We run travelling puppet and light shows for schools and build our own stage props. We want a small robot spider with jointed legs that dances on a table top between acts.

1. One spider. No repeats are planned.
2. Parts and materials should cost no more than 100 euros, without our own labour.
3. It must read as a tarantula from 3 m: domed head with eyes and fangs, big abdomen, eight legs with visible knees. Standing still, it should look caught in mid-step, not mirrored like a toy. Matt off-white, to take coloured light, with glossy black eyes.
4. It dances a cha-cha: a slow sway each way, then quick beats, about 6 s in all, repeated. Every leg takes part.
5. It dances on the spot, with no more than 50 mm of drift in a two-minute number.
6. Standing, with its lead unplugged, it fits a case 270 mm wide, 250 mm long and 120 mm high inside.
7. It weighs no more than 250 g, since it dances on the thin lid of a light box.
8. It carries nothing, but children touch it. A press of 4 N on the head must do no damage.
9. It runs from our stock adapters: 5 V, 2 A, with a 5.5 x 2.1 mm barrel plug. The operator must be able to cut all power without disturbing the spider.
10. Our staff change the dance from a laptop over USB. Opening the spider for that is fine.
11. Any leg part can be replaced with hand tools, and the stance levelled afterwards while the spider stands.
12. Use is indoors and dry, at 10 to 30 °C.

The designer's answer:

**What eight feet have to carry**

I plan for 190 g. That is 0.190 x 9.81 = 1.86 N, or 0.23 N a foot on average. The abdomen hangs behind the hips, so I estimate 0.4 N on each rear foot and about 0.2 N on the others. Such small loads make friction, slack and spring scatter matter more than strength. The hard cases are the 4 N press and keeping every foot loaded through the dance.

**How many motors make a dance**

A metal-geared micro servo weighs 13.4 g. Everything else comes to about 177 g.

| Option | Total mass | Stall current | Result |
|---|---|---|---|
| One servo per knee, 16 | 391 g | 16 A | too heavy, too much current |
| One servo per leg, 8 | 284 g | 8 A | over 250 g, too much current |
| One servo, crank and eight tendons | 190 g | 1 A | chosen |

One servo also serves the cost aim. The price is that the legs can't move independently. The crank pulls the tendons on one side and pays out those opposite, so one side curls while the other opens and the body sways. That is the movement the dance needs. The hips can then be fixed.

**A crank that doesn't wind up its tendons**

The servo hangs shaft down in the middle of the chassis, with its case inside the head. The crank pin sits 6 mm off the shaft. Tied straight to the pin, the tendons would wrap round it. Each is tied instead through its own hole in an acetal ring, which turns on a steel sleeve and keeps facing the legs.

The dance uses ±45° of the crank, half the servo's sweep, because wider swings skid the toes. The pin then moves 2 x 6 x sin 45° = 8.5 mm sideways. A tendon passes about 10 mm inside each knee, so a side leg gets 8.5 / 10 = 0.85 rad, or 49°, shared between two knees.

- **Torque:** I estimate tendon pulls of 0.8 to 1.9 N. With one side at each extreme, 4 x (1.9 - 0.8) x 6 = 26 N mm. Guide friction may raise it to about 40 N mm. The servo is rated at 70 and stalls at 180.
- **Speed:** the quickest move is 90° in 0.7 s, or 129°/s, against 600°/s unloaded.
- **Bearing:** the ring pulls about 14 mm below the end of the servo's gear tower, so 4.4 N puts 4.4 x 14 = 62 N mm of tilt on its output bearing. Wear there needs watching: the shaft's play is to be measured before and after the drift trials, and if it grows, the crank needs a bearing of its own in the chassis.

**Knees without pins**

A pinned knee would still need a return spring. I let the spring be the hinge: two leaves bow over the knee, and round cheeks, 0.4 mm apart, roll on each other if pushed together.

Leaves printed 0.5 mm thick would be simple, but stiffness goes with E x t³. That gives 2,000 x 0.5³ = 250 for plastic against 190,000 x 0.2³ = 1,520 for steel, a sixth, and plastic creeps. So each spring is one strip of 301 spring steel, 5 x 0.2 mm, folded double. Edges that thin can cut a child's finger, so they are to be rounded and polished before forming, which adds handwork on sixteen strips. Each finished spring must then pass a sharp-edge test before it goes into a leg.

One tendon works both knees of a leg, so both must balance at the same pull. With knees standing at 20 to 120°, this takes ten spring forms among sixteen springs. Most are formed more open than they sit, which keeps the tendons taut in the dance. The two at the rear upper knees are formed more bent and help to carry the abdomen. A loop of polyester cord stops each upper knee from opening too far.

**A stance caught in mid-step**

Mirrored seats would be easier to draw but give the toy look that the brief rejects. Each leg gets its own heading, twist and rise, the rises running from about 14 to 28°. The body stands 10° nose up and leans 7°. As the chassis is printed, eight unlike seats cost nothing extra.

Each segment is 54 mm long, 10 deep and 8 wide. The spider then stands 238 mm wide, 226 long and 105 high.

**What each piece is made of**

At one spider, tooling can't pay, so the shaped pieces are printed.

| Piece | Material | Process | What it asks of the shape |
|---|---|---|---|
| Head, abdomen, belly, fangs | PLA | filament printing, paint | a flat face each to print on |
| Chassis | PETG | filament printing | flat deck down, seats standing up |
| Femur, tibia, foot | PETG | filament printing, paint | flat back down, layers along the leg |
| Crank | PETG | filament printing, solid | post up |
| Knee springs | stainless spring steel 301 | laser cutting, edge rounding and polishing, forming, drilling | holes drilled after forming |
| Tendon ring | acetal | turning, drilling | rim chamfered for the tendons |
| Crank sleeve | free-cutting steel 11SMnPb30 | turning | shoulder that traps the ring |
| Pin washer | steel DC01 | laser cutting | edges tumbled |
| Eyes | acrylic | turning, polishing | plain dome |
| Carrier board | FR4 | etching, soldering | four screw holes |

PETG goes where the servo's warmth or the leg loads are. PLA softens near 55 °C, which leaves the shells a margin of 25 °C in a 30 °C room. The servo draws about 0.3 A at work, so it gives off up to 0.3 x 5 = 1.5 W in the closed head, so the warmth there is to be measured over a full number. If it comes near the limit, the head must be PETG too.

Bought parts are the servo with its horn, an Arduino Nano, plugs with their headers, the supply socket with its nut, dowels, a threaded insert, screws, a cord switch, a resettable fuse, wire, nylon tendons and polyester cord.

**Tendons, wires and the stop**

Each 0.8 mm tendon runs through five guides with 1.6 mm bores and ends half round a screw on the foot. Slackening that screw trims the leg. It looks up along the foot and 30° to one side, so a straight driver passes outside the knee while the spider stands.

The abdomen is the roomiest shell and takes the 38 x 46 mm carrier board. The servo's lead reaches it through a 10 x 5 mm tunnel in the waist. The supply socket looks out of the tail, away from the feet.

A switch on the body would push the spider away before it gave, so the stop is a cord switch in the adapter's lead. I fit it to one stock adapter, which then stays with the spider. The servo at stall and the controller draw 1.03 A of the 2 A available, behind a 1.1 A resettable fuse.

**Putting it together and mending it**

1. Screw the servo to the chassis and centre it. Tie the tendons to the ring, then fit crank, sleeve, ring and washer.
2. Push each leg together on its springs, pin each spring tail with a set screw, tie the check cord, and screw the leg into its seat.
3. Fit the board in the belly, and glue belly, eyes and fangs to the head. Set the head over the deck and drive four screws from below.
4. Plug in the servo and the socket. Close the abdomen with three screws.
5. Thread the tendons, clamp them at the toes and trim each leg as it stands.

Nothing in a leg is glued. The springs look alike, so they must be bagged by name.

**Check against the brief**

| Need | Verdict |
|---|---|
| 1. One spider | met; no tooling |
| 2. 100 euros | not costed; one servo, printed shells and a hobby controller serve it. All parts, with any laser cutting and turning we buy in, must be priced before ordering |
| 3. Looks | form, uneven stance and colours met; reading at 3 m to be tested |
| 4. Cha-cha, 6 s | moves set out at 6.0 s, all legs driven; the controller's code is to be written and the dance to be tested |
| 5. Drift of 50 mm in two minutes | missed at the upper estimate: 2 to 4 mm a dance x 20 = 40 to 80 mm. The crank must swing less than it does now, by an amount to be found in trials of 20 dances on end; the sway shrinks with it |
| 6. Case | met: 238 x 226 x 105 mm in 270 x 250 x 120 mm |
| 7. 250 g | 190 g estimated; to be weighed |
| 8. 4 N press | to be tested; at 5 N I estimate 20 mm of sink and 960 MPa in the leaves, against a yield of 1,200. The springs' sharp-edge test is also still to be done, and it holds up the release |
| 9. Supply and stop | met at 1.03 A; the cord switch in the adapter's lead cuts all power |
| 10. USB | met, with the abdomen off and the servo unplugged |
| 11. Repair and levelling | met with hand tools; paint must be cleared from the set screws and the check cord retied |
| 12. Indoors, 10 to 30 °C | dry use met, though there are no seals; 30 °C not shown until the head's warmth is measured |

Known trade-offs:
- A press much above 5 N folds the legs.
- Play in the spring slots may let the body stand 2 to 3 mm low.
- A new dance must stay within the smaller crank swing that the drift trials allow. Far beyond ±45° a foot can lift and a tendon go slack.

Open points, not yet in the model that follows:
- The controller's code, and the springs' rounded edges, which are drawn square.
- A calmer dance that stays on its spot. It can be set over USB once the spider is built, so it holds up only the first show.

design.py (build123d, millimetres) builds the pieces and their assembly, and ends with product, the parts list, where each made piece names the folder of its shop programs. Its other words: bodies: what moves as one, the first standing still; joins: how the copies of a body hold; joints: a tree, each at 0 in the pose drawn; flexible: thin and springy; couples: gears, screws, belts and cables; cables: drawn only; order: each copy with the way it comes from, and how far; show: about six seconds of the product at work; flexes: a piece that bends as the hinge; yearly: how many are made in a year; spec: the ratings, loads, sizes and flows of such a product; drives: what moves each axis. Part 1 of 2:

FILE: design.py
"""Cha-Cha Tarantula: a dancing spider. One servo turns a crank, the crank draws eight tendons, and the tendons curl the legs against leaf springs."""

import functools
import math
from itertools import accumulate

from build123d import *


# Leg segments. X runs outward from the centre of the inner round end, Z toward the leg's back.
DEPTH, WIDTH, SPAN = 10, 8, 44  # SPAN lies between the centres of the two round ends
CHEEK, BACK_WALL, EDGE = 1.3, 1, 0.4
LIPS, CHIN = {"upper": -4, "lower": 2.2}, 2  # how far the back reaches past the cheeks' centre at each knee, and how far the underside stops short of it
GUIDES_AT = (10.5, 33.5)
GUIDE_LENGTH, GUIDE_WIDTH, GUIDE_HEIGHT, GUIDE_BORE = 4, 4, 3.4, 1.6
GUIDE_MOUTH = 0.3  # a chamfer that spares the tendon
GUIDE_Z = -DEPTH / 2 - 1.5
TENDON = 0.8
TOE_POST, TOE_POST_LENGTH, TOE_POST_AT = 4.6, 6, 34.5  # a screw clamps the tendon on the foot's last block, in place of a knot, so that each leg can be trimmed
TOE_SKEW, DRIVER = 30, 150  # that screw looks up along the foot and so far to one side, so that a straight driver of this length passes outside the knee while the spider stands

# Knees: the cheeks stand rim to rim, and a strip of spring steel, folded double, bows over them.
KNEE_GAP = 0.4
KNEE_PITCH = DEPTH + KNEE_GAP
LEAF, LEAF_WIDTH = 0.2, 5
HEM_RADIUS, HEM_GAP = 0.8, 0.05  # at the strip's open end a hem keeps the leaves apart
LEAF_GAP = 2 * HEM_RADIUS + LEAF + HEM_GAP
SLOTS = {"upper": (16, 2.9), "lower": (13, 1.9)}  # each knee's slots: their rise, and their height at the cheeks' centre, which lifts the bows over the cheeks
SLOT_PLAY, SLOT_END_PLAY, FUNNEL = 0.2, 0.5, 3  # the set screw places a tail, and the slot's floor stays clear of it
FLEX, TAIL, LAND = 14, 5, 0.5  # a leaf is free for FLEX inside each segment; its TAIL then lies in a slot
SPRING_SCREW_AT, SPRING_SCREW_LENGTH, SPRING_SCREW_HEAD = FLEX + 2.6, 8, -2.8  # a set screw, sunk in the underside and painted over, pins each tail
SPRING_PILOT, SPRING_HOLE = 1.7, 2.2  # the hole is drilled through all plies of a tail at once, after forming
BOWS = {"Upper": 5.5, "Rear": 8, "Lower": 5}  # radius of the outer leaf; the inner is formed concentric with it. Rear is the upper knee of the last pair
# The springs balance the stance on one tendon a leg: each tendon pulls 1.1 to 1.6 N, each rear toe bears 0.4 N and each other toe about 0.2 N.
# They are formed more open than they sit, but for the two Rear springs, which are formed more bent and help to carry the abdomen.
SPRING_FORMS = {  # kind and the bend at which it sits: the knee's bend when free, and the length of a flank
    ("Upper", 40): (20, 18.1),
    ("Upper", 51): (30, 18.2),
    ("Upper", 62): (40, 18.4),
    ("Rear", 20): (26, 16.4),
    ("Rear", 37): (39, 16.3),
    ("Lower", 78): (50, 18.4),
    ("Lower", 94): (63, 18.9),
    ("Lower", 100): (66, 19.1),
    ("Lower", 107): (75, 19.6),
    ("Lower", 120): (81, 20),
}
KNEE_SWING, KNEE_MOST = 30, 140  # how far a knee works each way, and the bend at which its guides meet
CHECKS = {"Upper": 25, "Rear": 10}  # a loop of cord between the cheeks stops an upper knee from opening past this bend
CORD, CORD_HOLE, CORD_AT, CORD_SPREAD = 0.5, 1.2, 5, 2.8  # braided polyester

# Hips: the femur's back lies in a channel of the chassis, and two screws hold it from below.
HIP_RADIUS, HIP_AZIMUTHS = 22, (32, 69, 106, 143)
SEAT_FROM, SEAT_TO, SEAT_WIDTH, SEAT_DEPTH = -5, 8.2, 11.2, 1.2
HIP_SCREWS, HIP_SCREW_LENGTH = {0.8: 4.6, 6: 3.2}, 13  # each screw's place, and how deep its head is sunk
ROOT_RELIEF = 18  # degrees by which the femur's underside falls away from the taut tendon

# Stance. The body's origin is the middle of the hips; the spider faces -Y. Each leg has a seat at its own angles.
STAND, NOSE_UP, LEAN = 50.5, 10, 7
LEGS = {  # heading from straight ahead, twist of the seat, bend of the upper knee, bend of the lower knee
    "right 1": (-25, 5, 62, 78),
    "right 2": (-76, 10, 51, 94),
    "right 3": (-95, -6, 51, 100),
    "right 4": (-143, -4, 37, 100),
    "left 1": (47, 12, 40, 100),
    "left 2": (65, -1, 62, 107),
    "left 3": (93, -9, 51, 120),
    "left 4": (141, -7, 20, 107),
}
UPPER_SHARES = (0.45, 0.5, 0.45, 0.2, 0.3, 0.65, 0.75, 0.1)  # the part of each leg's curl that its upper knee takes while the toe bears on the table and the body is held still

# Head. Rows: height, half width, front, back.
RIM = 12.5
HEAD_ROWS = [(RIM, 31.4, -32.5, 33), (16, 32.2, -33, 34), (22, 31.7, -33, 33.5), (28, 30.2, -33, 31.5), (33, 27.7, -32.5, 28), (36.5, 24.7, -32, 23.5), (39.5, 19.5, -29, 16), (41, 13, -21, 7), (41.5, 3, -10, -4)]
ROOM_ROWS = [(RIM - 1, 29.6, -27, 31.2), (17, 29.6, -27, 31.2), (22, 29.5, -27, 31), (27, 28.4, -27, 29.6), (32, 26, -26.5, 26.3), (35, 23.3, -26, 22.5), (37.6, 18.5, -24, 15), (39, 12.5, -18, 6.5), (39.5, 3, -10, -4)]
HEAD_WIDEST, FACE_FULLNESS, NAPE_FULLNESS = 0.55, 4.6, 2.3  # the widest place, as a share of the length from the face
RIM_RELIEF, RELIEVED_LEGS = 0.6, ("left 2", "left 4")  # the rim's underside is relieved over these two femurs, so that the head seats on its bosses
LARGE_EYE, LARGE_EYE_DOME, LARGE_EYE_AT, LARGE_EYE_SPLAY = 13, 4.5, (10.7, -30.5, 28.7), 4
SMALL_EYE, SMALL_EYE_DOME, SMALL_EYE_AT, SMALL_EYE_SPLAY = 6, 2.4, (21.2, -29.3, 32.3), 18
EYE_LAND, EYE_PLAY = 1.8, 0.4
EYE_RIM, EYE_RIM_SUNK, EYE_RIM_FLARE = 4, 0.8, 1.8  # the bevel round each eye
FACE_SWELLS = [  # on each side: x, z, half width, half height, how far it stands out
    (LARGE_EYE_AT[0], LARGE_EYE_AT[2] - 0.3, 8.6, 8.6, -2.8),  # large socket
    (SMALL_EYE_AT[0], SMALL_EYE_AT[2], 4.8, 4.4, -1.5),  # small socket
    (10, 37.8, 8, 2, 1.6),  # brow
    (19.5, 37.3, 4.5, 2, 1.6),  # its outer end
    (4, 35.4, 2.6, 2.2, 1),  # its inner end, which dips to the bridge between the eyes
    (21, 19, 8, 6, 0.8),  # cheek
]

# The jaws: two lobes, cut at the head's rim into humps on the face and the fangs below. Rows: distance from the middle, bottom, fullest height, top, front, back.
JAW_ROWS = [(0, -3.5, 10, 15.9, -40.6, -32.6), (1.3, -3.9, 9, 16.2, -41.2, -32.6), (2.3, -5.6, 7, 16.8, -42.1, -32.6), (4.2, -9.6, 5, 17.9, -43.5, -32.6), (6.8, -11, 4.5, 18.7, -44.3, -32.3), (9.5, -10.2, 4.5, 18.2, -44.2, -32.7), (12, -7, 4.5, 16.5, -43.4, -33.8), (14.3, -2.2, 4.5, 12.2, -41.8, -35.6), (15.4, 1.8, 4.5, 7.8, -40.1, -37.4), (15.7, 4, 4.5, 5, -39, -38.5)]
JAW_SWEEP = 0.03  # above their fullest height the lobes curve back into the face
DOWEL, DOWEL_LENGTH, DOWEL_HOLE, DOWEL_AT = 2, 6, 2.3, (6.5, -35.5)

# Abdomen: an egg whose front end droops toward the waist.
EGG_Y, EGG_Z, EGG_HALF_WIDTH, EGG_UP, EGG_DOWN = 73, 45, 34.6, 21.5, 26
FURROW, FURROW_HALF_WIDTH = 0.8, 5  # a shallow furrow runs along its back
EGG_HALF_LENGTH, EGG_DROOP, EGG_FULLNESS, EGG_WALL = 40.5, 9, 2.5, 2
BELLY, BELLY_FLOOR, SPLIT, FLANGE, RIM_LAND = 22, 2, 31, 2, 0.6
WAIST_WIDTH, WAIST_CORNER, WAIST_END, WAIST_LENGTH, WAIST_PLAY, TUNNEL = 20, 3, 24, 30, 0.4, (10, 5)
LID_SCREWS = [(-24, 62), (24, 62), (0, 103)]
LID_BOSS, LID_BOSS_HEIGHT, LID_SEAT, SPIGOT, SPIGOT_HEIGHT = 7.5, 10, 2, 4.6, 1.2

# Chassis.
DECK, HUB_FACE, HUB, SERVO_BOSS_FACE = 15, 9.5, 52, 7
HEAD_SCREWS = [(x, y) for x in (-11, 11) for y in (-5, 5)]
BOSS, PRINT_PLAY, BRIDGE_STEP = 6, 0.4, 0.2
PILOT, CLEAR, HEAD_ROOM = 1.75, 2.5, 4.8  # holes for 2.2 mm thread-forming screws
CUP, CUP_HOLE = 7, 2.8  # the deck's rim locates the head; its bosses and their screws have room for the scatter of two prints

# Micro servo of the SG90 / MG90S pattern, shaft down. Its origin lies on the shaft, in the lugs' bearing face.
SERVO_LENGTH, SERVO_WIDTH, SERVO_OVER_LUGS, SERVO_HOLES = 22.2, 11.8, 32.2, 27.6
SERVO_BASE, SERVO_LUG, SERVO_GEAR_FACE, SERVO_TOWER, SERVO_TIP, SERVO_LEAD = 18.5, 2.5, -4.2, -8.2, -11.4, 14.5
SERVO_MID = (SERVO_WIDTH - SERVO_LENGTH) / 2
SERVO_SCREWS = [(0, SERVO_MID + side * SERVO_HOLES / 2) for side in (-1, 1)]
SERVO_POCKET = (12.6, 23.2)
SPLINE = 4.8
HORN_HUB, HORN_HEIGHT, HORN_ARM, HORN_REACH, HORN_TIP, HORN_WEB = 7, 3.8, 1.5, 9, 4.6, 1.1
HORN_Z = DECK + SERVO_TIP - HORN_WEB

# Crank. Each tendon is tied through a hole of its own in one ring, which turns on the crank pin above a wide washer.
THROW, SWEEP, DANCE = 6, 90, 45  # the dance uses half the servo's sweep, since wider swings skid the toes
CRANK_HUB, CRANK_FLOOR, CRANK_POST, CRANK_HEIGHT, M2_CLEAR = 10.6, 3, 7.5, 5.5, 2.3
SLEEVE, SLEEVE_BORE, SLEEVE_LENGTH, JOURNAL, JOURNAL_LENGTH = 6, 2.6, 7.2, 4.4, 3.6
WASHER, WASHER_THICK = 11, 1.2
WASHER_BORE, SLEEVE_CHAMFER = 2.7, 0.2
RING, RING_THICK, RING_BORE, RING_HUB, RING_LENGTH, RING_CHAMFER = 14, 1.5, 4.5, 7.4, 3.3, 0.3  # the hub keeps the tendons' loops off the washer
RING_HOLE, RING_CIRCLE, KNOT = 1.5, 9.4, 2.5  # each knot lies KNOT outside the rim
RING_AZIMUTHS = [side * (k + 0.5) * 360 / len(LEGS) for side in (-1, 1) for k in range(len(LEGS) // 2)]
PIN_END = HORN_Z - CRANK_HEIGHT - SLEEVE_LENGTH
SLACK_LEG, SLACK_AT = "left 3", (17, -2, -11.5)

# Electrics, all inside the abdomen.
BOARD, BOARD_THICK, BOARD_CORNER, BOARD_Y, BOARD_Z = (38, 46), 1.6, 3.5, 72, 34
BOARD_HOLES, POST = [(x, y) for x in (-15.5, 15.5) for y in (-19.5, 19.5)], 5.5
PITCH = 2.54
NANO, NANO_ROWS, NANO_PINS, NANO_LIFT = (17.8, 43.2), 6 * PITCH, 15, 2.5  # Arduino Nano
SERVO_HEADER_AT, POWER_HEADER_AT, POWER_PITCH = (-14, -9), (14, 10), 2.5
SERVO_PLUG_HEIGHT, POWER_PLUG_HEIGHT, HEADER_FLOOR, CONTACT = 14, 7.8, 2, 4
SOCKET_Y, SOCKET_Z, SOCKET_WALL, SOCKET_SEAT, SOCKET_HOLE = 111.8, 48, 2.5, 11, 8.3  # the supply socket looks straight out of the tail

ON_BASE = (Align.CENTER, Align.CENTER, Align.MIN)
UNDER = (Align.CENTER, Align.CENTER, Align.MAX)


def sin(degrees):
    return math.sin(math.radians(degrees))


def cos(degrees):
    return math.cos(math.radians(degrees))


def around(azimuth, radius):
    """A point in plan, counted from straight ahead toward +X."""
    return radius * sin(azimuth), -radius * cos(azimuth)


HIP_ANGLES = [side * azimuth for side in (-1, 1) for azimuth in HIP_AZIMUTHS]
HIPS = [around(azimuth, HIP_RADIUS) for azimuth in HIP_ANGLES]


# ---------------------------------------------------------------- sculpted skins


def eased(rows, count):
    """Rows at even steps, on curves that pass through the given ones without overshoot."""
    steps = [math.hypot(b[0] - a[0], max(abs(v - u) for u, v in zip(a[1:], b[1:]))) for a, b in zip(rows, rows[1:])]
    rates = [[(v - u) / h for u, v in zip(a, b)] for a, b, h in zip(rows, rows[1:], steps)]
    slopes = [rates[0], *([2 * p * q / (p + q) if p * q > 0 else 0 for p, q in zip(a, b)] for a, b in zip(rates, rates[1:])), rates[-1]]
    starts, out = [0, *accumulate(steps)], []
    for i in range(count):
        s = starts[-1] * i / (count - 1)
        k = max(j for j in range(len(steps)) if starts[j] <= s)
        t, h = (s - starts[k]) / steps[k], steps[k]
        out.append([(1 + 2 * t) * (1 - t) ** 2 * a + t * (1 - t) ** 2 * h * p + t * t * (3 - 2 * t) * b + t * t * (t - 1) * h * q for a, b, p, q in zip(rows[k], rows[k + 1], slopes[k], slopes[k + 1])])
    return out


def oval(half, below, above, count):
    """Points (u, v) round an oval. below, above: (reach, fullness); fullness 2 is an ellipse, 5 nearly square."""
    points = []
    for k in range(count):
        u, v = sin(360 * k / count), cos(360 * k / count)
        reach, n = above if v > 0 else below
        r = (abs(u) ** n + abs(v) ** n) ** (-1 / n)
        points.append((half * r * u, reach * r * v))
    return points


def section(points):
    """A flat face inside a smooth closed curve."""
    return Face(Wire([Edge.make_spline([Vector(p) for p in points], periodic=True, parameters=list(range(len(points) + 1)))]))


def swell(x, z):
    """How far the face stands forward of the plain dome: sockets, brows and cheeks."""
    return sum(out * math.exp(-((((x - side * cx) / wide) ** 2 + ((z - cz) / high) ** 2) ** (2 if out < 0 else 1))) for cx, cz, wide, high, out in FACE_SWELLS for side in (-1, 1))


def head_section(z, half, front, back, sculpted=False):
    widest = front + HEAD_WIDEST * (back - front)
    outline = oval(half, (widest - front, FACE_FULLNESS), (back - widest, NAPE_FULLNESS), 96 if sculpted else 40)
    facing = lambda v: sculpted * min(v / (widest - front), 0) ** 2
    return section([(x, widest + v - facing(v) * swell(x, z), z) for x, v in outline])


@functools.cache
def jaws():
    rows = [(-x, *rest) for x, *rest in JAW_ROWS[:0:-1]] + JAW_ROWS
    back_into_face = lambda z: JAW_SWEEP * max(z - JAW_ROWS[-1][2], 0) ** 2
    with BuildPart() as lobes:
        loft([section([(x, (front + back) / 2 + u + back_into_face(mid + v), mid + v) for u, v in oval((back - front) / 2, (mid - bottom, 1.9), (top - mid, 2.4), 24)]) for x, bottom, mid, top, front, back in eased(rows, 45)])
    return lobes.part


def egg_sections(wall=0):
    """Cross sections of the abdomen, from waist to tail, that far inside its skin."""
    sections = []
    for k in range(25):
        angle = 174 * (k / 24 - 0.5)
        r = (abs(sin(angle)) ** EGG_FULLNESS + cos(angle) ** EGG_FULLNESS) ** (-1 / EGG_FULLNESS)
        along, size = r * sin(angle), r * cos(angle)
        y, mid = EGG_Y + (EGG_HALF_LENGTH - wall) * along, EGG_Z - EGG_DROOP * min(along, 0) ** 2
        outline = oval((EGG_HALF_WIDTH - wall) * size, ((EGG_UP - wall) * size, EGG_FULLNESS), ((EGG_DOWN - wall) * size, 2), 48)
        furrow = lambda x, v: (v < 0) * FURROW * size * math.exp(-((x / size / FURROW_HALF_WIDTH) ** 2))
        sections.append(section([(x, y, mid - v - furrow(x, v)) for x, v in outline]))
    return sections


def eye_planes(at, splay):
    """The rims of a pair of eyes; Z looks out of the face."""
    return [Plane((side * at[0], *at[1:]), z_dir=(*around(side * splay, 1), 0)) for side in (-1, 1)]


def waist_plane(y):
    """Across the waist, looking toward the tail."""
    return Plane((0, y, (BELLY + SPLIT) / 2), x_dir=(1, 0, 0), z_dir=(0, 1, 0))


# ---------------------------------------------------------------- body

SOCKET_PLANE = Plane((0, SOCKET_Y, SOCKET_Z), x_dir=(1, 0, 0), z_dir=(0, 1, 0))


def make_head():
    humps = split(jaws(), Plane.XY.offset(RIM), Keep.TOP)
    with BuildPart() as room:
        loft([head_section(*row) for row in eased(ROOM_ROWS, 18)])
        with BuildSketch(Plane.XY.offset(RIM - 2)):  # screw bosses
            with Locations(*HEAD_SCREWS):
                Circle(BOSS / 2)
        extrude(amount=HEAD_ROWS[-1][0], mode=Mode.SUBTRACT)
        with BuildSketch(waist_plane(WAIST_END - 2)):  # collar for the waist
            RectangleRounded(WAIST_WIDTH + 5, SPLIT - BELLY + 5, WAIST_CORNER + 2)
        extrude(amount=15, mode=Mode.SUBTRACT)
    with BuildPart() as head:
        loft([head_section(*row, sculpted=True) for row in eased(HEAD_ROWS, 32)])
        add(humps)
        add(room.part, mode=Mode.SUBTRACT)
        for size, planes in ((LARGE_EYE, eye_planes(LARGE_EYE_AT, LARGE_EYE_SPLAY)), (SMALL_EYE, eye_planes(SMALL_EYE_AT, SMALL_EYE_SPLAY))):
            with BuildSketch(*[plane.offset(-EYE_LAND) for plane in planes]):
                Circle((size + EYE_PLAY) / 2)
            extrude(amount=8, mode=Mode.SUBTRACT)
            with Locations(*[plane.offset(-EYE_RIM_SUNK) for plane in planes]):
                Cone(size / 2, size / 2 + EYE_RIM_FLARE, EYE_RIM, align=ON_BASE, mode=Mode.SUBTRACT)
        with BuildSketch(waist_plane(WAIST_END)):
            RectangleRounded(WAIST_WIDTH + WAIST_PLAY, SPLIT - BELLY + WAIST_PLAY, WAIST_CORNER)
        extrude(amount=15, mode=Mode.SUBTRACT)
        with BuildSketch(Plane.YZ):  # lead-in at the socket's roof
            with Locations(Pos(WAIST_END + 2, SPLIT) * Rot(0, 0, 35)):
                Rectangle(10, 3, align=(Align.MIN, Align.MAX))
        extrude(amount=WAIST_WIDTH / 2 - WAIST_CORNER / 2, both=True, mode=Mode.SUBTRACT)
        with BuildSketch(waist_plane(WAIST_END)):  # way for the servo's lead and plug
            RectangleRounded(*TUNNEL, 1.5)
        extrude(amount=-4, mode=Mode.SUBTRACT)
        with BuildSketch(Plane.XY.offset(RIM)):
            with Locations(*HEAD_SCREWS):
                Circle(PILOT / 2)
        extrude(amount=8, mode=Mode.SUBTRACT)
        with BuildSketch(Plane.XY.offset(RIM)):
            with Locations(*[(side * DOWEL_AT[0], DOWEL_AT[1]) for side in (-1, 1)]):
                Circle(DOWEL_HOLE / 2)
        extrude(amount=DOWEL_LENGTH / 2 + 0.2, mode=Mode.SUBTRACT)
        with BuildSketch(*[Plane(BODY.inverse() * femur * Plane.YZ.location) for leg, femur in zip(LEGS, FEMURS) if leg in RELIEVED_LEGS]):  # reliefs in the rim
            RectangleRounded(WIDTH + 2 * RIM_RELIEF, DEPTH + 2 * RIM_RELIEF, EDGE + RIM_RELIEF)
        extrude(amount=SPAN / 2, mode=Mode.SUBTRACT)
    return head.part


def make_fangs():
    lobes = jaws()
    with BuildPart() as fangs:
        add(lobes)
        split(bisect_by=Plane.XY.offset(RIM), keep=Keep.BOTTOM)
        with Locations(*[(side * DOWEL_AT[0], DOWEL_AT[1], RIM) for side in (-1, 1)]):
            Hole(DOWEL_HOLE / 2, DOWEL_LENGTH / 2 + 0.2)
    return fangs.part


def make_eye(size, dome):
    """A polished dome on a short round land; the rim lies at z = 0."""
    with BuildPart() as eye:
        with BuildSketch(Plane.XZ):
            with BuildLine():
                Polyline((0, dome), (0, -EYE_LAND), (size / 2, -EYE_LAND), (size / 2, 0))
                RadiusArc((0, dome), (size / 2, 0), dome_radius(size, dome))
            make_face()
        revolve(axis=Axis.Z)
    return eye.part


def dome_radius(size, dome):
    return (size**2 / 4 + dome**2) / (2 * dome)


def make_large_eye():
    return make_eye(LARGE_EYE, LARGE_EYE_DOME)


def make_small_eye():
    return make_eye(SMALL_EYE, SMALL_EYE_DOME)


def lid_bosses():
    """Three bosses in plan, each with a web out to the wall."""
    with BuildSketch() as plan:
        for x, y in LID_SCREWS:
            SlotCenterPoint((x * 1.3, y if x else y + 7), (x, y), LID_BOSS)
    return plan.sketch


def make_abdomen():
    bosses = lid_bosses()
    with BuildPart() as mouth:
        loft(egg_sections(EGG_WALL + FLANGE))
        split(bisect_by=Plane.XY.offset(SPLIT + FLANGE), keep=Keep.TOP)
    with BuildPart() as room:
        loft(egg_sections(EGG_WALL))
        split(bisect_by=Plane.XY.offset(SPLIT + FLANGE), keep=Keep.TOP)
        extrude(mouth.faces().filter_by(Plane.XY)[0], amount=FLANGE + 1, dir=(0, 0, -1))  # leaves a flange round the rim
        extrude(Pos(0, 0, SPLIT - 1) * bosses, amount=LID_BOSS_HEIGHT + 1, dir=(0, 0, 1), mode=Mode.SUBTRACT)
        split(bisect_by=SOCKET_PLANE.offset(-SOCKET_WALL), keep=Keep.BOTTOM)  # a flat for the socket's nut
    with BuildPart() as abdomen:
        loft(egg_sections())
        add(room.part, mode=Mode.SUBTRACT)
        split(bisect_by=Plane.XY.offset(SPLIT), keep=Keep.TOP)
        with Locations(*[Location((x, y, SPLIT), (180, 0, 0)) for x, y in LID_SCREWS]):
            CounterBoreHole(PILOT / 2, (SPIGOT + PRINT_PLAY) / 2, SPIGOT_HEIGHT + 0.2, LID_BOSS_HEIGHT - 1.4)
        with Locations(SOCKET_PLANE):  # M8 panel socket
            Cylinder(SOCKET_SEAT / 2, EGG_WALL * 2, align=ON_BASE, mode=Mode.SUBTRACT)
            Cylinder(SOCKET_HOLE / 2, SOCKET_WALL, align=UNDER, mode=Mode.SUBTRACT)
    return abdomen.part


def make_belly():
    """The abdomen's floor, with the waist that carries it and the posts for the board."""
    bosses = lid_bosses()
    with BuildPart() as room:
        loft(egg_sections(EGG_WALL))
        split(bisect_by=Plane.XY.offset(BELLY + BELLY_FLOOR), keep=Keep.TOP)
        extrude(Pos(0, 0, BELLY) * bosses, amount=SPLIT, dir=(0, 0, 1), mode=Mode.SUBTRACT)
        with BuildSketch(Plane.XY.offset(BELLY)):
            with Locations(*[(x, BOARD_Y + y) for x, y in BOARD_HOLES]):
                Circle(POST / 2)
        extrude(amount=SPLIT, mode=Mode.SUBTRACT)
    with BuildPart() as belly:
        loft(egg_sections())
        split(bisect_by=Plane.XY.offset(BELLY), keep=Keep.TOP)
        split(bisect_by=Plane.XY.offset(SPLIT - RIM_LAND), keep=Keep.BOTTOM)
        extrude(belly.faces().filter_by(Plane.XY).sort_by(Axis.Z)[-1], amount=RIM_LAND, dir=(0, 0, 1))
        with BuildSketch(waist_plane(WAIST_END)):
            RectangleRounded(WAIST_WIDTH, SPLIT - BELLY, WAIST_CORNER)
        extrude(amount=WAIST_LENGTH)
        chamfer(belly.faces().sort_by(Axis.Y)[0].edges(), 0.5)
        add(room.part, mode=Mode.SUBTRACT)
        with BuildSketch(waist_plane(WAIST_END)):
            RectangleRounded(*TUNNEL, 1.5)
        extrude(amount=WAIST_LENGTH, mode=Mode.SUBTRACT)
        with Locations(*[(x, BOARD_Y + y, SPLIT) for x, y in BOARD_HOLES]):
            Cylinder(POST / 2, BOARD_Z - SPLIT, align=ON_BASE)
        with Locations(*[(x, BOARD_Y + y, BOARD_Z) for x, y in BOARD_HOLES]):
            Hole(PILOT / 2, 6.5)
        with Locations(*[(x, y, SPLIT) for x, y in LID_SCREWS]):  # spigots that locate the abdomen
            Cone(SPIGOT / 2, SPIGOT / 2 - 0.3, SPIGOT_HEIGHT, align=ON_BASE)
        with Locations(*[Location((x, y, BELLY), (180, 0, 0)) for x, y in LID_SCREWS]):
            CounterBoreHole(CLEAR / 2, HEAD_ROOM / 2, SPLIT - LID_SEAT - BELLY, SPLIT - BELLY + SPIGOT_HEIGHT)
    return belly.part


def make_chassis():
    """A deck that closes the head, a hub for the servo, and a seat for each leg at that leg's own angles."""
    _, half, front, back = ROOM_ROWS[0]
    deck = head_section(RIM, half - PRINT_PLAY, front + PRINT_PLAY, back - PRINT_PLAY)
    seats = [Plane(BODY.inverse() * femur * Pos(0, 0, DEPTH / 2)) for femur in FEMURS]
    with BuildPart() as blocks:
        for seat in seats:
            with BuildSketch(seat.offset(-SEAT_DEPTH)):
                with Locations(((SEAT_FROM + SEAT_TO) / 2, 0)):
                    RectangleRounded(SEAT_TO - SEAT_FROM, SEAT_WIDTH, 1)
            extrude(amount=DECK, dir=(0, 0, 1))
        split(bisect_by=Plane.XY.offset(RIM), keep=Keep.BOTTOM)
    with BuildPart() as chassis:
        extrude(deck, amount=DECK - RIM, dir=(0, 0, 1))
        with Locations((0, 0, HUB_FACE)):
            Cylinder(HUB / 2, RIM - HUB_FACE, align=ON_BASE)
        with Locations(*[(x, y, SERVO_BOSS_FACE) for x, y in SERVO_SCREWS]):
            Cylinder(BOSS / 2, HUB_FACE - SERVO_BOSS_FACE, align=ON_BASE)
        add(blocks.part)
        with Locations(*seats):
            with Locations(((SEAT_FROM + SEAT_TO) / 2, 0)):  # channels
                Box(SEAT_TO - SEAT_FROM + 2, WIDTH + PRINT_PLAY, DEPTH / 2, align=UNDER, mode=Mode.SUBTRACT)
            for x, sunk in HIP_SCREWS.items():
                with Locations((x, 0)):
                    Cylinder(PILOT / 2, HIP_SCREW_LENGTH + sunk - DEPTH + 0.8, align=ON_BASE, mode=Mode.SUBTRACT)
        with BuildSketch(Plane.XY.offset(DECK)):
            with Locations((0, SERVO_MID)):
                Rectangle(*SERVO_POCKET)
            with Locations(*SERVO_SCREWS):
                Circle(PILOT / 2)
        extrude(amount=SERVO_BOSS_FACE - DECK, mode=Mode.SUBTRACT)
        with Locations(*[(x, y, DECK) for x, y in HEAD_SCREWS]):  # cups for the head's bosses
            CounterBoreHole(CUP_HOLE / 2, CUP / 2, DECK - RIM, DECK - HUB_FACE)
        with Locations(*[(x, y, RIM) for x, y in HEAD_SCREWS]):  # two steps, so that the cups' floors print as straight bridges
            Box(CUP_HOLE, CUP, BRIDGE_STEP, align=UNDER, mode=Mode.SUBTRACT)
            Box(CUP_HOLE, CUP_HOLE, 2 * BRIDGE_STEP, align=UNDER, mode=Mode.SUBTRACT)
    return chassis.part


# ---------------------------------------------------------------- legs

OUTER_END = Pos(SPAN, 0, 0) * Rot(0, 0, 180)
TOE_FACE = Pos(TOE_POST_AT, 0, -(DEPTH + TOE_POST) / 2) * Rot(0, 0, TOE_SKEW) * Pos(-TOE_POST_LENGTH / 2, 0, 0) * Rot(0, -90, 0)  # Z looks toward the driver, X toward the foot


def knee_of(form):
    return "lower" if form == "Lower" else "upper"


def slot(knee):
    """A spring's middle line at the cheeks' centre; X runs into the segment."""
    rise, height = SLOTS[knee]
    return Pos(0, 0, height) * Rot(0, rise, 0)


def spring_screw_seat(knee):
    return slot(knee) * Pos(SPRING_SCREW_AT, 0, SPRING_SCREW_HEAD)


def knee_room(knee):
    """The hollow between the cheeks, the funnel that leads the spring into its slot, and the set screw's pilot hole."""
    size = (LEAF_WIDTH + SLOT_PLAY, 2 * LEAF + LEAF_GAP + SLOT_PLAY)
    with BuildPart() as room:
        with BuildSketch(Plane.XZ):
            with Locations((-LIPS[knee], 0)):
                Rectangle(DEPTH, DEPTH, align=(Align.MAX, Align.MIN))
            with Locations((CHIN, 0)):
                Rectangle(DEPTH, DEPTH, align=(Align.MAX, Align.MAX))
            with Locations((FLEX - FUNNEL + 0.5, 0)):
                Rectangle(FLEX + DEPTH / 2, DEPTH - 2 * BACK_WALL, align=(Align.MAX, Align.CENTER))
        extrude(amount=WIDTH / 2 - CHEEK, both=True)
        with BuildSketch(Plane(slot(knee) * Plane.YZ.offset(FLEX - FUNNEL).location)):
            Rectangle(WIDTH - 2 * CHEEK, 2 * FUNNEL)
        with BuildSketch(Plane(slot(knee) * Plane.YZ.offset(FLEX).location)):
            Rectangle(*size)
        loft()
        with BuildSketch(Plane(slot(knee) * Plane.XZ.location)):
            SlotCenterPoint((FLEX, 0), (FLEX + TAIL + SLOT_END_PLAY - SLOT_PLAY / 2, 0), size[1])
        extrude(amount=size[0] / 2, both=True)
        with Locations(spring_screw_seat(knee) * Pos(0, 0, -1)):
            Cylinder(SPRING_PILOT / 2, SPRING_SCREW_LENGTH + 1.6, align=ON_BASE)
    return room.part


def make_segment(guides_at=GUIDES_AT, **knee_ends):
    """A bar with round ends and tendon guides, hollow at each of its knees. The end at the upper knee takes the check cord."""
    rooms = [end * knee_room(knee) for knee, end in knee_ends.items()]
    with BuildPart() as guide:
        with BuildSketch(Plane.YZ) as block:
            with Locations((0, -DEPTH / 2)):
                Rectangle(GUIDE_WIDTH, GUIDE_HEIGHT, align=(Align.CENTER, Align.MAX))
            fillet(block.vertices().group_by(Axis.Y)[0], 0.8)
            with Locations((0, GUIDE_Z)):
                Circle(GUIDE_BORE / 2, mode=Mode.SUBTRACT)
        extrude(amount=GUIDE_LENGTH / 2, both=True)
        chamfer(guide.edges().filter_by(lambda edge: edge.is_closed), GUIDE_MOUTH)
    with BuildPart() as segment:
        with BuildSketch(Plane.XZ):
            SlotCenterPoint((SPAN / 2, 0), (0, 0), DEPTH)
        extrude(amount=WIDTH / 2, both=True)
        chamfer(segment.faces().filter_by(Axis.Y).edges(), EDGE)
        add(rooms, mode=Mode.SUBTRACT)
        with Locations(*[(x, 0, 0) for x in guides_at]):
            add(guide.part)
        if "upper" in knee_ends:
            with Locations(*[knee_ends["upper"] * Pos(CORD_AT, side * CORD_SPREAD / 2, -DEPTH / 2) for side in (-1, 1)]):
                Cylinder(CORD_HOLE / 2, BACK_WALL, align=ON_BASE, mode=Mode.SUBTRACT)
    return segment.part


def make_femur():
    bar = make_segment(upper=OUTER_END)
    with BuildPart() as femur:
        add(bar)
        with BuildSketch(Plane.XY.offset(-DEPTH / 2)):  # the screws' heads lie sunk, clear of the tendon
            SlotCenterPoint((sum(HIP_SCREWS) / 2, 0), (min(HIP_SCREWS), 0), HEAD_ROOM + 0.2)
        extrude(amount=min(HIP_SCREWS.values()) - 0.3, mode=Mode.SUBTRACT)
        for x, sunk in HIP_SCREWS.items():
            with Locations(Location((x, 0, -DEPTH / 2), (180, 0, 0))):
                CounterBoreHole(CLEAR / 2, HEAD_ROOM / 2, sunk)
        with BuildSketch(Plane.XZ):
            with Locations(Pos(GUIDES_AT[0] - GUIDE_LENGTH / 2, -DEPTH / 2) * Rot(0, 0, -ROOT_RELIEF)):
                Rectangle(2 * DEPTH, DEPTH, align=(Align.MAX, Align.MAX))
        extrude(amount=WIDTH, both=True, mode=Mode.SUBTRACT)
    return femur.part


def make_tibia():
    return make_segment(upper=Location(), lower=OUTER_END)


def make_foot():
    bar = make_segment(GUIDES_AT[:1], lower=Location())
    with BuildPart() as post:
        with BuildSketch() as block:
            Rectangle(TOE_POST, TOE_POST)
            fillet(block.vertices().group_by(Axis.X)[0], 1.2)
        extrude(amount=-TOE_POST_LENGTH)
        chamfer(post.faces().sort_by(Axis.Z)[0].edges().sort_by(Axis.X)[:-1], 1)
        CounterSinkHole(PILOT / 2, PILOT / 2 + GUIDE_MOUTH, TOE_POST_LENGTH)
    with BuildPart() as foot:
        add(bar)
        add(TOE_FACE * post.part)
    return foot.part


def outer_slot(form, bend):
    """The slot on a knee's outer side, seen from between the cheeks."""
    return Pos(KNEE_PITCH / 2, 0, 0) * Rot(0, bend / 2, 0) * slot(knee_of(form))


def spring_holes(form, bend):
    """Where the two set screws cross a spring's middle line; Z runs along them."""
    return [Rot(0, 0, end) * outer_slot(form, bend) * Pos(SPRING_SCREW_AT, 0, 0) for end in (0, 180)]


def walk(place, length, turn):
    """The end of a straight or an arc that sets out from place along its X and turns toward its Z."""
    chord = 2 * length * sin(turn / 2) / math.radians(turn) if turn else length
    return place * Rot(0, -turn / 2, 0) * Pos(chord, 0, 0) * Rot(0, -turn / 2, 0)


def leaf(form, bend, side):
    """The outer (side 1) or inner (-1) leaf from slot to slot, as runs: length, turn as it sits, turn as formed. Its flanks are straight as formed, and flex until it spans the knee."""
    (free, flank), (rise, _) = SPRING_FORMS[form, bend], SLOTS[knee_of(form)]
    formed, radius = free + 2 * rise, BOWS[form] - (side < 0) * (LEAF_GAP + LEAF)
    mouth = outer_slot(form, bend) * Pos(FLEX, 0, side * (LEAF_GAP + LEAF) / 2) * Rot(0, 180, 0)
    low, high = -30, 30
    for _ in range(24):
        flexed = (low + high) / 2
        bow = (radius * math.radians(formed), bend + 2 * rise - 2 * flexed, formed)
        crest = walk(walk(walk(mouth, flank, flexed), LAND, 0), bow[0] / 2, bow[1] / 2)
        low, high = (flexed, high) if crest.position.X > 0 else (low, flexed)
    return [(length, side * sits, side * made) for length, sits, made in ((flank, flexed, 0), (LAND, 0, 0), bow, (LAND, 0, 0), (flank, flexed, 0))]


def strip(form, bend):
    """Where a spring's middle line starts, and its runs: the hem, the outer leaf, the fold, the inner leaf."""
    tail, hem, fold = (TAIL, 0, 0), (math.pi * (HEM_RADIUS + LEAF / 2), 180, 180), (math.pi * (LEAF_GAP + LEAF) / 2, 180, 180)
    start = outer_slot(form, bend) * Pos(FLEX, 0, LEAF_GAP / 2 - 2 * HEM_RADIUS - LEAF / 2)
    return start, [tail, hem, tail, *leaf(form, bend, 1), tail, fold, tail, *leaf(form, bend, -1), tail]


def make_knee_spring(form, bend):
    """A spring, flexed to the bend at which it sits. The origin lies between the cheeks, and the hem is toward the toe."""
    place, runs = strip(form, bend)
    on_face = lambda at, side: Plane.XZ.to_local_coords((at * Pos(0, 0, side * LEAF / 2)).position)
    with BuildPart() as spring:
        with BuildSketch(Plane.XZ):
            with BuildLine():
                Line(on_face(place, -1), on_face(place, 1))
                for length, turn, _ in runs:
                    start, middle, place = place, walk(place, length / 2, turn / 2), walk(place, length, turn)
                    for side in (-1, 1):
                        if turn:
                            ThreePointArc(on_face(start, side), on_face(middle, side), on_face(place, side))
                        else:
                            Line(on_face(start, side), on_face(place, side))
                Line(on_face(place, -1), on_face(place, 1))
            make_face()
        extrude(amount=LEAF_WIDTH / 2, both=True)
        with Locations(*spring_holes(form, bend)):
            Cylinder(SPRING_HOLE / 2, 2 * LEAF_GAP, mode=Mode.SUBTRACT)
    return spring.part


# ---------------------------------------------------------------- drive


def horn_outline(grow=0):
    with BuildSketch() as outline:
        Circle(HORN_HUB / 2 + grow)
        SlotCenterPoint((0, -HORN_REACH / 2), (0, 0), HORN_TIP + 2 * grow)
    return outline.sketch


def make_crank():
    """It is keyed on the horn's arm; z = 0 is the horn's face."""
    pocket, outline = horn_outline(PRINT_PLAY / 4), horn_outline((CRANK_HUB - HORN_HUB) / 2)
    with BuildPart() as crank:
        extrude(Pos(0, 0, -CRANK_FLOOR) * outline, amount=CRANK_FLOOR + HORN_ARM)
        with Locations((0, -THROW, 0)):
            Cylinder(CRANK_POST / 2, CRANK_HEIGHT, align=UNDER)
        extrude(pocket, amount=HORN_ARM, mode=Mode.SUBTRACT)
        with Locations(Location((0, -THROW, -CRANK_HEIGHT), (180, 0, 0))):
            Hole(1.75, CRANK_HEIGHT - 0.8)  # for an M2.5 heat-set insert
        Hole(M2_CLEAR / 2)  # horn screw
        Box(HORN_HUB, M2_CLEAR, BRIDGE_STEP, align=UNDER, mode=Mode.SUBTRACT)  # two steps, so that the pocket's floor prints as straight bridges
        Box(M2_CLEAR, M2_CLEAR, 2 * BRIDGE_STEP, align=UNDER, mode=Mode.SUBTRACT)
    return crank.part


def make_crank_sleeve():
    """The crank pin; its journal begins at z = 0."""
    with BuildPart() as sleeve:
        with BuildSketch(Plane.XZ):
            Polygon((SLEEVE_BORE / 2, 0), (JOURNAL / 2, 0), (JOURNAL / 2, JOURNAL_LENGTH), (SLEEVE / 2, JOURNAL_LENGTH), (SLEEVE / 2, SLEEVE_LENGTH), (SLEEVE_BORE / 2, SLEEVE_LENGTH), align=None)
        revolve(axis=Axis.Z)
        chamfer([edge for edge in sleeve.edges().filter_by(GeomType.CIRCLE) if (round(edge.radius * 2, 2), round(edge.center().Z, 2)) in ((JOURNAL, 0), (SLEEVE, JOURNAL_LENGTH))], SLEEVE_CHAMFER)
    return sleeve.part


def make_pin_washer():
    with BuildPart() as washer:
        with BuildSketch():
            Circle(WASHER / 2)
            Circle(WASHER_BORE / 2, mode=Mode.SUBTRACT)
        extrude(amount=WASHER_THICK)
    return washer.part


def make_tendon_ring():
    """A flange with a hole for each tendon, on a hub that stands on z = 0."""
    with BuildPart() as ring:
        with BuildSketch(Plane.XZ):
            Polygon((RING_BORE / 2, 0), (RING_HUB / 2, 0), (RING_HUB / 2, RING_LENGTH - RING_THICK), (RING / 2, RING_LENGTH - RING_THICK), (RING / 2, RING_LENGTH), (RING_BORE / 2, RING_LENGTH), align=None)
        revolve(axis=Axis.Z)
        circles = ring.edges().filter_by(GeomType.CIRCLE).group_by(SortBy.RADIUS)
        chamfer(circles[0] + circles[-1], RING_CHAMFER)
        with Locations(*[around(azimuth, RING_CIRCLE / 2) for azimuth in RING_AZIMUTHS]):
            Hole(RING_HOLE / 2)
    return ring.part


def make_servo_case():
    with BuildPart() as case:
        with BuildSketch(Plane.XY.offset(SERVO_GEAR_FACE)):
            with Locations((0, SERVO_MID)):
                RectangleRounded(SERVO_WIDTH, SERVO_LENGTH, 0.8)
        extrude(amount=SERVO_BASE - SERVO_GEAR_FACE)
        with BuildSketch():  # lugs
            with Locations((0, SERVO_MID)):
                RectangleRounded(SERVO_WIDTH, SERVO_OVER_LUGS, 1)
            with Locations(*SERVO_SCREWS):
                Circle(CLEAR / 2, mode=Mode.SUBTRACT)
        extrude(amount=SERVO_LUG)
        with BuildSketch(Plane.XY.offset(SERVO_TOWER)):  # gear tower
            Circle(SERVO_WIDTH / 2 - 0.1)
            with Locations((0, -SERVO_WIDTH / 2)):
                Circle(2.8)
        extrude(amount=SERVO_GEAR_FACE - SERVO_TOWER)
        with Locations((0, 0, SERVO_TOWER)):
            Cylinder(SPLINE / 2 + 0.03, 8, align=ON_BASE, mode=Mode.SUBTRACT)
        with Locations((0, 0, SERVO_TOWER + 1.5)):
            Cylinder(4.6, 2.1, align=ON_BASE, mode=Mode.SUBTRACT)
        with Locations((0, SERVO_WIDTH / 2, SERVO_LEAD)):  # strain relief
            Box(5, 0.8, 2.4)
    return case.part


def make_servo_output():
    with BuildPart() as output:
        with Locations((0, 0, SERVO_TIP)):
            Cylinder(SPLINE / 2, SERVO_TOWER + 7.9 - SERVO_TIP, align=ON_BASE)
        with Locations((0, 0, SERVO_TOWER + 1.55)):
            Cylinder(4.5, 2, align=ON_BASE)
        with Locations((0, 0, SERVO_TIP)):
            Cylinder(1, 4.5, align=ON_BASE, mode=Mode.SUBTRACT)
    return output.part


def make_horn():
    """The servo's one-armed horn, cut short; z = 0 is its face."""
    outline = horn_outline()
    with BuildPart() as horn:
        extrude(outline, amount=HORN_ARM)
        with Locations((0, 0, HORN_ARM)):
            Cone(HORN_HUB / 2 - 0.1, HORN_HUB / 2 - 0.2, HORN_HEIGHT - HORN_ARM, align=ON_BASE)
        with Locations((0, 0, HORN_HEIGHT)):
            CounterBoreHole(M2_CLEAR / 2, SPLINE / 2, HORN_HEIGHT - HORN_WEB)
        with Locations(*[(0, -y, HORN_ARM) for y in (5, 7, 9)]):
            Hole(0.5)
    return horn.part


# ---------------------------------------------------------------- electrics

NANO_HOLES = [(side * NANO_ROWS / 2, (k - (NANO_PINS - 1) / 2) * PITCH) for side in (-1, 1) for k in range(NANO_PINS)]
SERVO_PINS = [(0, k * PITCH) for k in (-1, 0, 1)]  # signal, +5 V, ground
POWER_PINS = [(0, k * POWER_PITCH / 2) for k in (-1, 1)]  # +5 V, ground


def make_board():
    with BuildPart() as board:
        with BuildSketch():
            RectangleRounded(*BOARD, BOARD_CORNER)
            with Locations(*BOARD_HOLES):
                Circle(CLEAR / 2, mode=Mode.SUBTRACT)
            with Locations(*NANO_HOLES, *[Pos(SERVO_HEADER_AT) * Pos(p) for p in SERVO_PINS], *[Pos(POWER_HEADER_AT) * Pos(p) for p in POWER_PINS]):
                Circle(0.5, mode=Mode.SUBTRACT)
        extrude(amount=BOARD_THICK)
    return board.part


def make_controller():
    """Arduino Nano on its pin strips; z = 0 is the carrier's top, and its USB socket looks toward the tail."""
    with BuildPart() as nano:
        with Locations((0, 0, NANO_LIFT)):
            Box(*NANO, 1.6, align=ON_BASE)
        with Locations(*[(side * NANO_ROWS / 2, 0, 0) for side in (-1, 1)]):
            Box(2.5, NANO_PINS * PITCH, NANO_LIFT, align=ON_BASE)
        with Locations(*[(x, y, -3) for x, y in NANO_HOLES]):
            Box(0.64, 0.64, 8, align=ON_BASE)
        with Locations((0, 0, NANO_LIFT + 1.6)):
            with Locations((0, NANO[1] / 2 - 3.5)):
                Box(7.6, 9, 3.9, align=ON_BASE)  # USB socket
            with Locations((0, 5)):
                Box(7, 7, 1, rotation=(0, 0, 45), align=ON_BASE)  # microcontroller
            with Locations((0, -6)):
                Box(6, 3.6, 2, align=ON_BASE)  # reset button
    return nano.part


def make_header(pins, size, height):
    """A shrouded board header with a keyway; z = 0 is the board's top."""
    with BuildPart() as header:
        Box(*size, height, align=ON_BASE)
        with Locations((0, 0, HEADER_FLOOR)):
            Box(size[0] - 1.5, size[1] - 1.5, height, align=ON_BASE, mode=Mode.SUBTRACT)
            with Locations((size[0] / 2, 0)):
                Box(2, 1.4, height, align=ON_BASE, mode=Mode.SUBTRACT)
        with Locations(*[(x, y, -3.2) for x, y in pins]):
            Box(0.64, 0.64, 3.2 + HEADER_FLOOR + CONTACT + 0.5, align=ON_BASE)
    return header.part


def make_plug(pins, size, height):
    """The keyed plug for such a header; z = 0 is its face."""
    with BuildPart() as plug:
        Box(size[0] - 1.6, size[1] - 1.6, height, align=ON_BASE)
        with Locations((size[0] / 2 - 0.75, 0, 0)):
            Box(1.4, 1.2, height, align=ON_BASE)
        with Locations(*pins):
            Box(0.58, 0.58, CONTACT, align=ON_BASE, mode=Mode.SUBTRACT)  # contacts, which grip the 0.64 pins
        with Locations(*[(x, y, height) for x, y in pins]):
            Box(1.7, 1.7, height - CONTACT, align=UNDER, mode=Mode.SUBTRACT)  # ways for the wires
    return plug.part


def make_servo_header():
    return make_header(SERVO_PINS, (4.2, 9.4), 7.5)


def make_servo_plug():
    return make_plug(SERVO_PINS, (4.2, 9.4), SERVO_PLUG_HEIGHT)


def make_power_header():
    return make_header(POWER_PINS, (5.75, 7.4), 7)


def make_power_plug():
    return make_plug(POWER_PINS, (5.75, 7.4), POWER_PLUG_HEIGHT)


def make_socket():
    with BuildPart() as socket:
        Cylinder(5, 2, align=ON_BASE)
        Cylinder(4, 8, align=UNDER)
        Cylinder(3.25, 13, align=UNDER)
        with Locations((0, 0, 2)):
            Hole(2.85, 10)  # for a 5.5 x 2.1 barrel plug
        with Locations((0, 0, -8)):
            Cylinder(1, 8.5, align=ON_BASE)
    return socket.part

# ---------------------------------------------------------------- fasteners


def make_screw(d, length, head, height, point=0, socket=0):
    """A pan head with a cross recess, or a button head with a hexagon socket."""
    with BuildPart() as screw:
        with BuildSketch(Plane.XZ):
            with BuildLine():
                rim = (head / 2, 0.2 if socket else height / 2)
                tip = [(0.2, -length), (d / 2, point - length)] if point else [(0.38 * d, -length), (d / 2, 0.12 * d - length)]
                Polyline((0.27 * head, height), (0, height), (0, -length), *tip, (d / 2, 0), (head / 2, 0), rim)
                RadiusArc((0.27 * head, height), rim, 0.4 * head)
            make_face()
        revolve(axis=Axis.Z)
        with BuildSketch(Plane.XY.offset(height)):
            if socket:
                RegularPolygon(socket / 2, 6, major_radius=False)
            else:
                Rectangle(0.5 * head, 0.5)
                Rectangle(0.5, 0.5 * head)
        extrude(amount=-0.6 * height, mode=Mode.SUBTRACT)
    return screw.part


def make_short_screw():
    return make_screw(2.2, 6.5, 4.2, 1.83, point=1.76)


def make_long_screw():
    return make_screw(2.2, 9.5, 4.2, 1.83, point=1.76)


def make_hip_screw():
    return make_screw(2.2, HIP_SCREW_LENGTH, 4.2, 1.83, point=1.76)


def make_horn_screw():
    return make_screw(2, 8, 4, 1.6)


def make_pin_screw():
    return make_screw(2.5, 12, 4.7, 1.4, socket=1.5)


def make_toe_screw():
    return make_short_screw()


def make_spring_screw():
    """A set screw whose cone point finds the holes in the leaves; its socket end lies at z = 0."""
    with BuildPart() as screw:
        Cylinder(1, SPRING_SCREW_LENGTH, align=UNDER)
        chamfer(screw.edges().filter_by(GeomType.CIRCLE).sort_by(Axis.Z)[0], 0.8)
        with BuildSketch():
            RegularPolygon(0.45, 6, major_radius=False)
        extrude(amount=-1.5, mode=Mode.SUBTRACT)
    return screw.part


def make_socket_nut():
    with BuildPart() as nut:
        with BuildSketch():
            RegularPolygon(5, 6, major_radius=False)
            Circle(4, mode=Mode.SUBTRACT)
        extrude(amount=2)
    return nut.part


def make_crank_insert():
    with BuildPart() as insert:
        Cylinder(1.75, 4, align=UNDER)
        Hole(1.25)
    return insert.part


def make_dowel():
    with BuildPart() as dowel:
        Cylinder(DOWEL / 2, DOWEL_LENGTH, align=ON_BASE)
        chamfer(dowel.edges().filter_by(GeomType.CIRCLE), 0.2)
    return dowel.part


# ---------------------------------------------------------------- stance

BODY = Pos(0, 0, STAND) * Rot(-NOSE_UP, LEAN, 0)
FLIP = Rot(180, 0, 0)


def point(place, *xyz):
    return [round(v, 3) for v in (place * Pos(*xyz)).position]


def way(place, *xyz):
    return [round(v, 5) for v in ((place * Pos(*xyz)).position - place.position).normalized()]


def chain(hip, heading, twist, upper, lower, rise):
    """The places of femur, upper knee, tibia, lower knee and foot."""
    places = [BODY * Pos(hip) * Rot(0, 0, heading - 90) * Rot(twist, -rise, 0)]
    for bend in (upper, lower):
        places.append(places[-1] * Pos(SPAN, 0, 0) * Rot(0, bend / 2, 0) * Pos(KNEE_PITCH / 2, 0, 0))
        places.append(places[-1] * Pos(KNEE_PITCH / 2, 0, 0) * Rot(0, bend / 2, 0))
    return places


def standing(hip, pose):
    """A leg whose seat rises so that the toe rests on the table."""
    low, high = 0, 40
    for _ in range(20):
        places = chain(hip, *pose, rise := (low + high) / 2)
        tilt = abs(way(places[4], 0, 1, 0)[2])
        toe = point(places[4], SPAN, 0, 0)[2] - DEPTH / 2 * math.sqrt(1 - tilt**2) - (WIDTH / 2 - EDGE) * tilt
        low, high = (low, rise) if toe > 0 else (rise, high)
    return places


FEMURS, UPPER_KNEES, TIBIAS, LOWER_KNEES, FEET = zip(*(standing(hip, pose) for hip, pose in zip(HIPS, LEGS.values())))
FORMS = [form for leg in LEGS for form in ("Rear" if leg.endswith("4") else "Upper", "Lower")]
KNEES = [(place, pose[2 + k]) for *places, pose in zip(UPPER_KNEES, LOWER_KNEES, LEGS.values()) for k, place in enumerate(places)]
KNEE_ENDS = [pair for femur, tibia, foot in zip(FEMURS, TIBIAS, FEET) for pair in ((femur * OUTER_END, tibia), (tibia * OUTER_END, foot))]
SEATED = [f"{form} knee spring {bend}" for form, (_, bend) in zip(FORMS, KNEES)]  # a spring is named for the bend at which it sits
SPRINGS = [f"{name}-{SEATED[:k + 1].count(name)}" for k, name in enumerate(SEATED)]
SERVO = BODY * Pos(0, 0, DECK)
HORN = BODY * Pos(0, 0, HORN_Z)
PIN = BODY * Pos(0, -THROW, PIN_END)
RING_PLACE = PIN * Pos(0, 0, (JOURNAL_LENGTH - RING_LENGTH) / 2)
SOCKET = BODY * SOCKET_PLANE.location
CARRIER = BODY * Pos(0, BOARD_Y, BOARD_Z)
SERVO_HEADER, POWER_HEADER = (CARRIER * Pos(*at, BOARD_THICK) for at in (SERVO_HEADER_AT, POWER_HEADER_AT))
TOE_SCREW = TOE_FACE * Pos(0, 0, TENDON)


def springs(form, bend):
    spring = make_knee_spring(form, bend)
    return [place * spring for (place, sits), kind in zip(KNEES, FORMS) if (kind, sits) == (form, bend)]


if __name__ == "__main__":
    femur, tibia, foot, spring_screw, toe_screw = make_femur(), make_tibia(), make_foot(), make_spring_screw(), make_toe_screw()
    large_eye, small_eye, dowel = make_large_eye(), make_small_eye(), make_dowel()
    short_screw, long_screw, hip_screw = make_short_screw(), make_long_screw(), make_hip_screw()
    assembly = Compound(children=[
        BODY * make_chassis(),  # Chassis-1
        BODY * make_head(),  # Head-1
        BODY * make_fangs(),  # Fangs-1
        *[BODY * Pos(side * DOWEL_AT[0], DOWEL_AT[1], RIM - DOWEL_LENGTH / 2) * dowel for side in (-1, 1)],  # Dowel
        *[BODY * plane.location * large_eye for plane in eye_planes(LARGE_EYE_AT, LARGE_EYE_SPLAY)],  # Large eye
        *[BODY * plane.location * small_eye for plane in eye_planes(SMALL_EYE_AT, SMALL_EYE_SPLAY)],  # Small eye
        BODY * make_belly(),  # Belly-1
        BODY * make_abdomen(),  # Abdomen-1
        *[place * femur for place in FEMURS],  # Femur
        *[place * tibia for place in TIBIAS],  # Tibia
        *[place * foot for place in FEET],  # Foot
        *springs("Upper", 40),  # Upper knee spring 40
        *springs("Upper", 51),  # Upper knee spring 51
        *springs("Upper", 62),  # Upper knee spring 62
        *springs("Rear", 20),  # Rear knee spring 20
        *springs("Rear", 37),  # Rear knee spring 37
        *springs("Lower", 78),  # Lower knee spring 78
        *springs("Lower", 94),  # Lower knee spring 94
        *springs("Lower", 100),  # Lower knee spring 100
        *springs("Lower", 107),  # Lower knee spring 107
        *springs("Lower", 120),  # Lower knee spring 120
        *[end * spring_screw_seat(knee_of(form)) * FLIP * spring_screw for ends, form in zip(KNEE_ENDS, FORMS) for end in ends],  # Spring screw
        *[place * Pos(x, 0, sunk - DEPTH / 2) * FLIP * hip_screw for place in FEMURS for x, sunk in HIP_SCREWS.items()],  # Hip screw
        SERVO * make_servo_case(),  # Servo case-1
        SERVO * make_servo_output(),  # Servo output-1
        HORN * make_horn(),  # Horn-1
        HORN * make_crank(),  # Crank-1
        HORN * Pos(0, 0, -CRANK_FLOOR) * FLIP * make_horn_screw(),  # Horn screw-1
        HORN * Pos(0, -THROW, -CRANK_HEIGHT) * FLIP * make_crank_insert(),  # Crank insert-1
        PIN * make_crank_sleeve(),  # Crank sleeve-1
        RING_PLACE * make_tendon_ring(),  # Tendon ring-1
        PIN * FLIP * make_pin_washer(),  # Pin washer-1
        PIN * Pos(0, 0, -WASHER_THICK) * FLIP * make_pin_screw(),  # Pin screw-1
        *[place * TOE_SCREW * toe_screw for place in FEET],  # Toe screw
        CARRIER * make_board(),  # Board-1
        CARRIER * Pos(0, 0, BOARD_THICK) * make_controller(),  # Controller-1
        SERVO_HEADER * make_servo_header(),  # Servo header-1
        SERVO_HEADER * Pos(0, 0, HEADER_FLOOR) * make_servo_plug(),  # Servo plug-1
        POWER_HEADER * make_power_header(),  # Power header-1
        POWER_HEADER * Pos(0, 0, HEADER_FLOOR) * make_power_plug(),  # Power plug-1
        SOCKET * make_socket(),  # Socket-1
        SOCKET * Pos(0, 0, -SOCKET_WALL) * FLIP * make_socket_nut(),  # Socket nut-1
        *[CARRIER * Pos(x, y, BOARD_THICK) * short_screw for x, y in BOARD_HOLES],  # Short screw
        *[SERVO * Pos(x, y, SERVO_LUG) * long_screw for x, y in SERVO_SCREWS],  # Long screw
        *[BODY * Pos(x, y, HUB_FACE) * FLIP * long_screw for x, y in HEAD_SCREWS],  # Long screw
        *[BODY * Pos(x, y, SPLIT - LID_SEAT) * FLIP * long_screw for x, y in LID_SCREWS],  # Long screw
    ])


# ---------------------------------------------------------------- tendons and wires


PIN_TIPS = BOARD_Z + BOARD_THICK + HEADER_FLOOR + CONTACT + 0.5
TOE_TAIL = [((-1.7, 2.6, -0.3), (-0.2, 1, 0.1))]  # the tendon's cut end, seen from the toe screw
TOE_TAILS = {
    "right 2": [((-1.6, 2.6, 0.2), (0, 1, 0.8)), ((-0.4, 4.8, 4), (0.4, 0.4, 1))],
    "right 3": [((-2.4, 2, -0.4), (-1, 0.4, 0)), ((-4.4, 2.3, -0.4), (-1, 0, 0))],
    "left 4": [((-1.6, 2.6, -0.4), (-0.1, 1, 0)), ((-2.4, 8.6, -0.4), (-0.2, 1, 0))],
}


def first_guide(k):
    return Vector(point(FEMURS[k], GUIDES_AT[0] - GUIDE_LENGTH / 2, 0, GUIDE_Z))


def ring_hole(k):
    """The middle of that leg's hole in the ring; X looks outward."""
    return RING_PLACE * Rot(0, 0, RING_AZIMUTHS[k] - 90) * Pos(RING_CIRCLE / 2, 0, RING_LENGTH - RING_THICK / 2)


def free_span(k, angle):
    """The tendon's length from the ring to the first guide, at that angle of the crank."""
    moved = (BODY * Pos(around(angle, THROW))).position - (BODY * Pos(0, -THROW)).position
    return (first_guide(k) - ring_hole(k).position - moved).length


def knee_ratios(k):
    """Degrees of upper and lower knee to a degree of the crank, between the two ends of the dance."""
    pull = (free_span(k, DANCE) - free_span(k, -DANCE)) / (2 * DANCE)
    upper = UPPER_SHARES[k]
    arms = [(GUIDES_AT[0] - GUIDE_LENGTH / 2) * sin(bend / 2) - GUIDE_Z * cos(bend / 2) for _, bend in KNEES[2 * k:2 * k + 2]]
    both = math.degrees(pull / (upper * arms[0] + (1 - upper) * arms[1]))
    return round(both * upper, 3), round(both * (1 - upper), 3)


def through(body, place, *route):
    """A cable's points, from (point, direction) pairs on a piece."""
    return [[body, point(place, *at), way(place, *heading)] for at, heading in route]


def tendon(k, leg):
    """From its knot, round the ring's rim and through its hole, through five guides, and half round the toe screw, under its head."""
    rim, face, coil = (RING - RING_CIRCLE) / 2, (RING_THICK + TENDON) / 2, TENDON + 0.05
    knot = [((rim + KNOT + (3 - n) * coil / 4, coil * sin(90 * n), -coil * cos(90 * n)), (-0.16, cos(90 * n), sin(90 * n))) for n in range(-2, 6)]
    over, under = ([((x, 0, side * face), (-side, 0, 0)) for x in (rim, RING_HOLE / 2)] for side in (1, -1))
    route = through("ring", ring_hole(k), *knot, *over, ((0, 0, 0), (0, 0, -1)), *reversed(under), ((rim + KNOT - coil / 2, 0, 0), (1, 0, 0.1)))
    if leg == SLACK_LEG:
        route += through("body", BODY, (SLACK_AT, (1, 0.4, 0)))
    for body, place, guides in (("body", FEMURS[k], GUIDES_AT), (f"tibia {leg}", TIBIAS[k], GUIDES_AT), (f"foot {leg}", FEET[k], GUIDES_AT[:1])):
        route += through(body, place, *[((x + end * GUIDE_LENGTH / 2, 0, GUIDE_Z), (1, 0, 0)) for x in guides for end in (-1, 1)])
    wrap = [((1.5 * cos(a), -1.5 * sin(a), -TENDON / 2), (-sin(a), -cos(a), 0)) for a in (0, 90, 180)]  # clockwise, as the screw tightens
    route += through(f"foot {leg}", FEET[k] * TOE_SCREW, ((1.4, 3.7, 3), (0, -0.5, -0.87)), ((1.5, 2.2, -0.2), (0, -0.9, -0.4)), *wrap, *TOE_TAILS.get(leg, TOE_TAIL))
    return {"d": TENDON, "finish": "#b4b7ae plastic", "through": route}
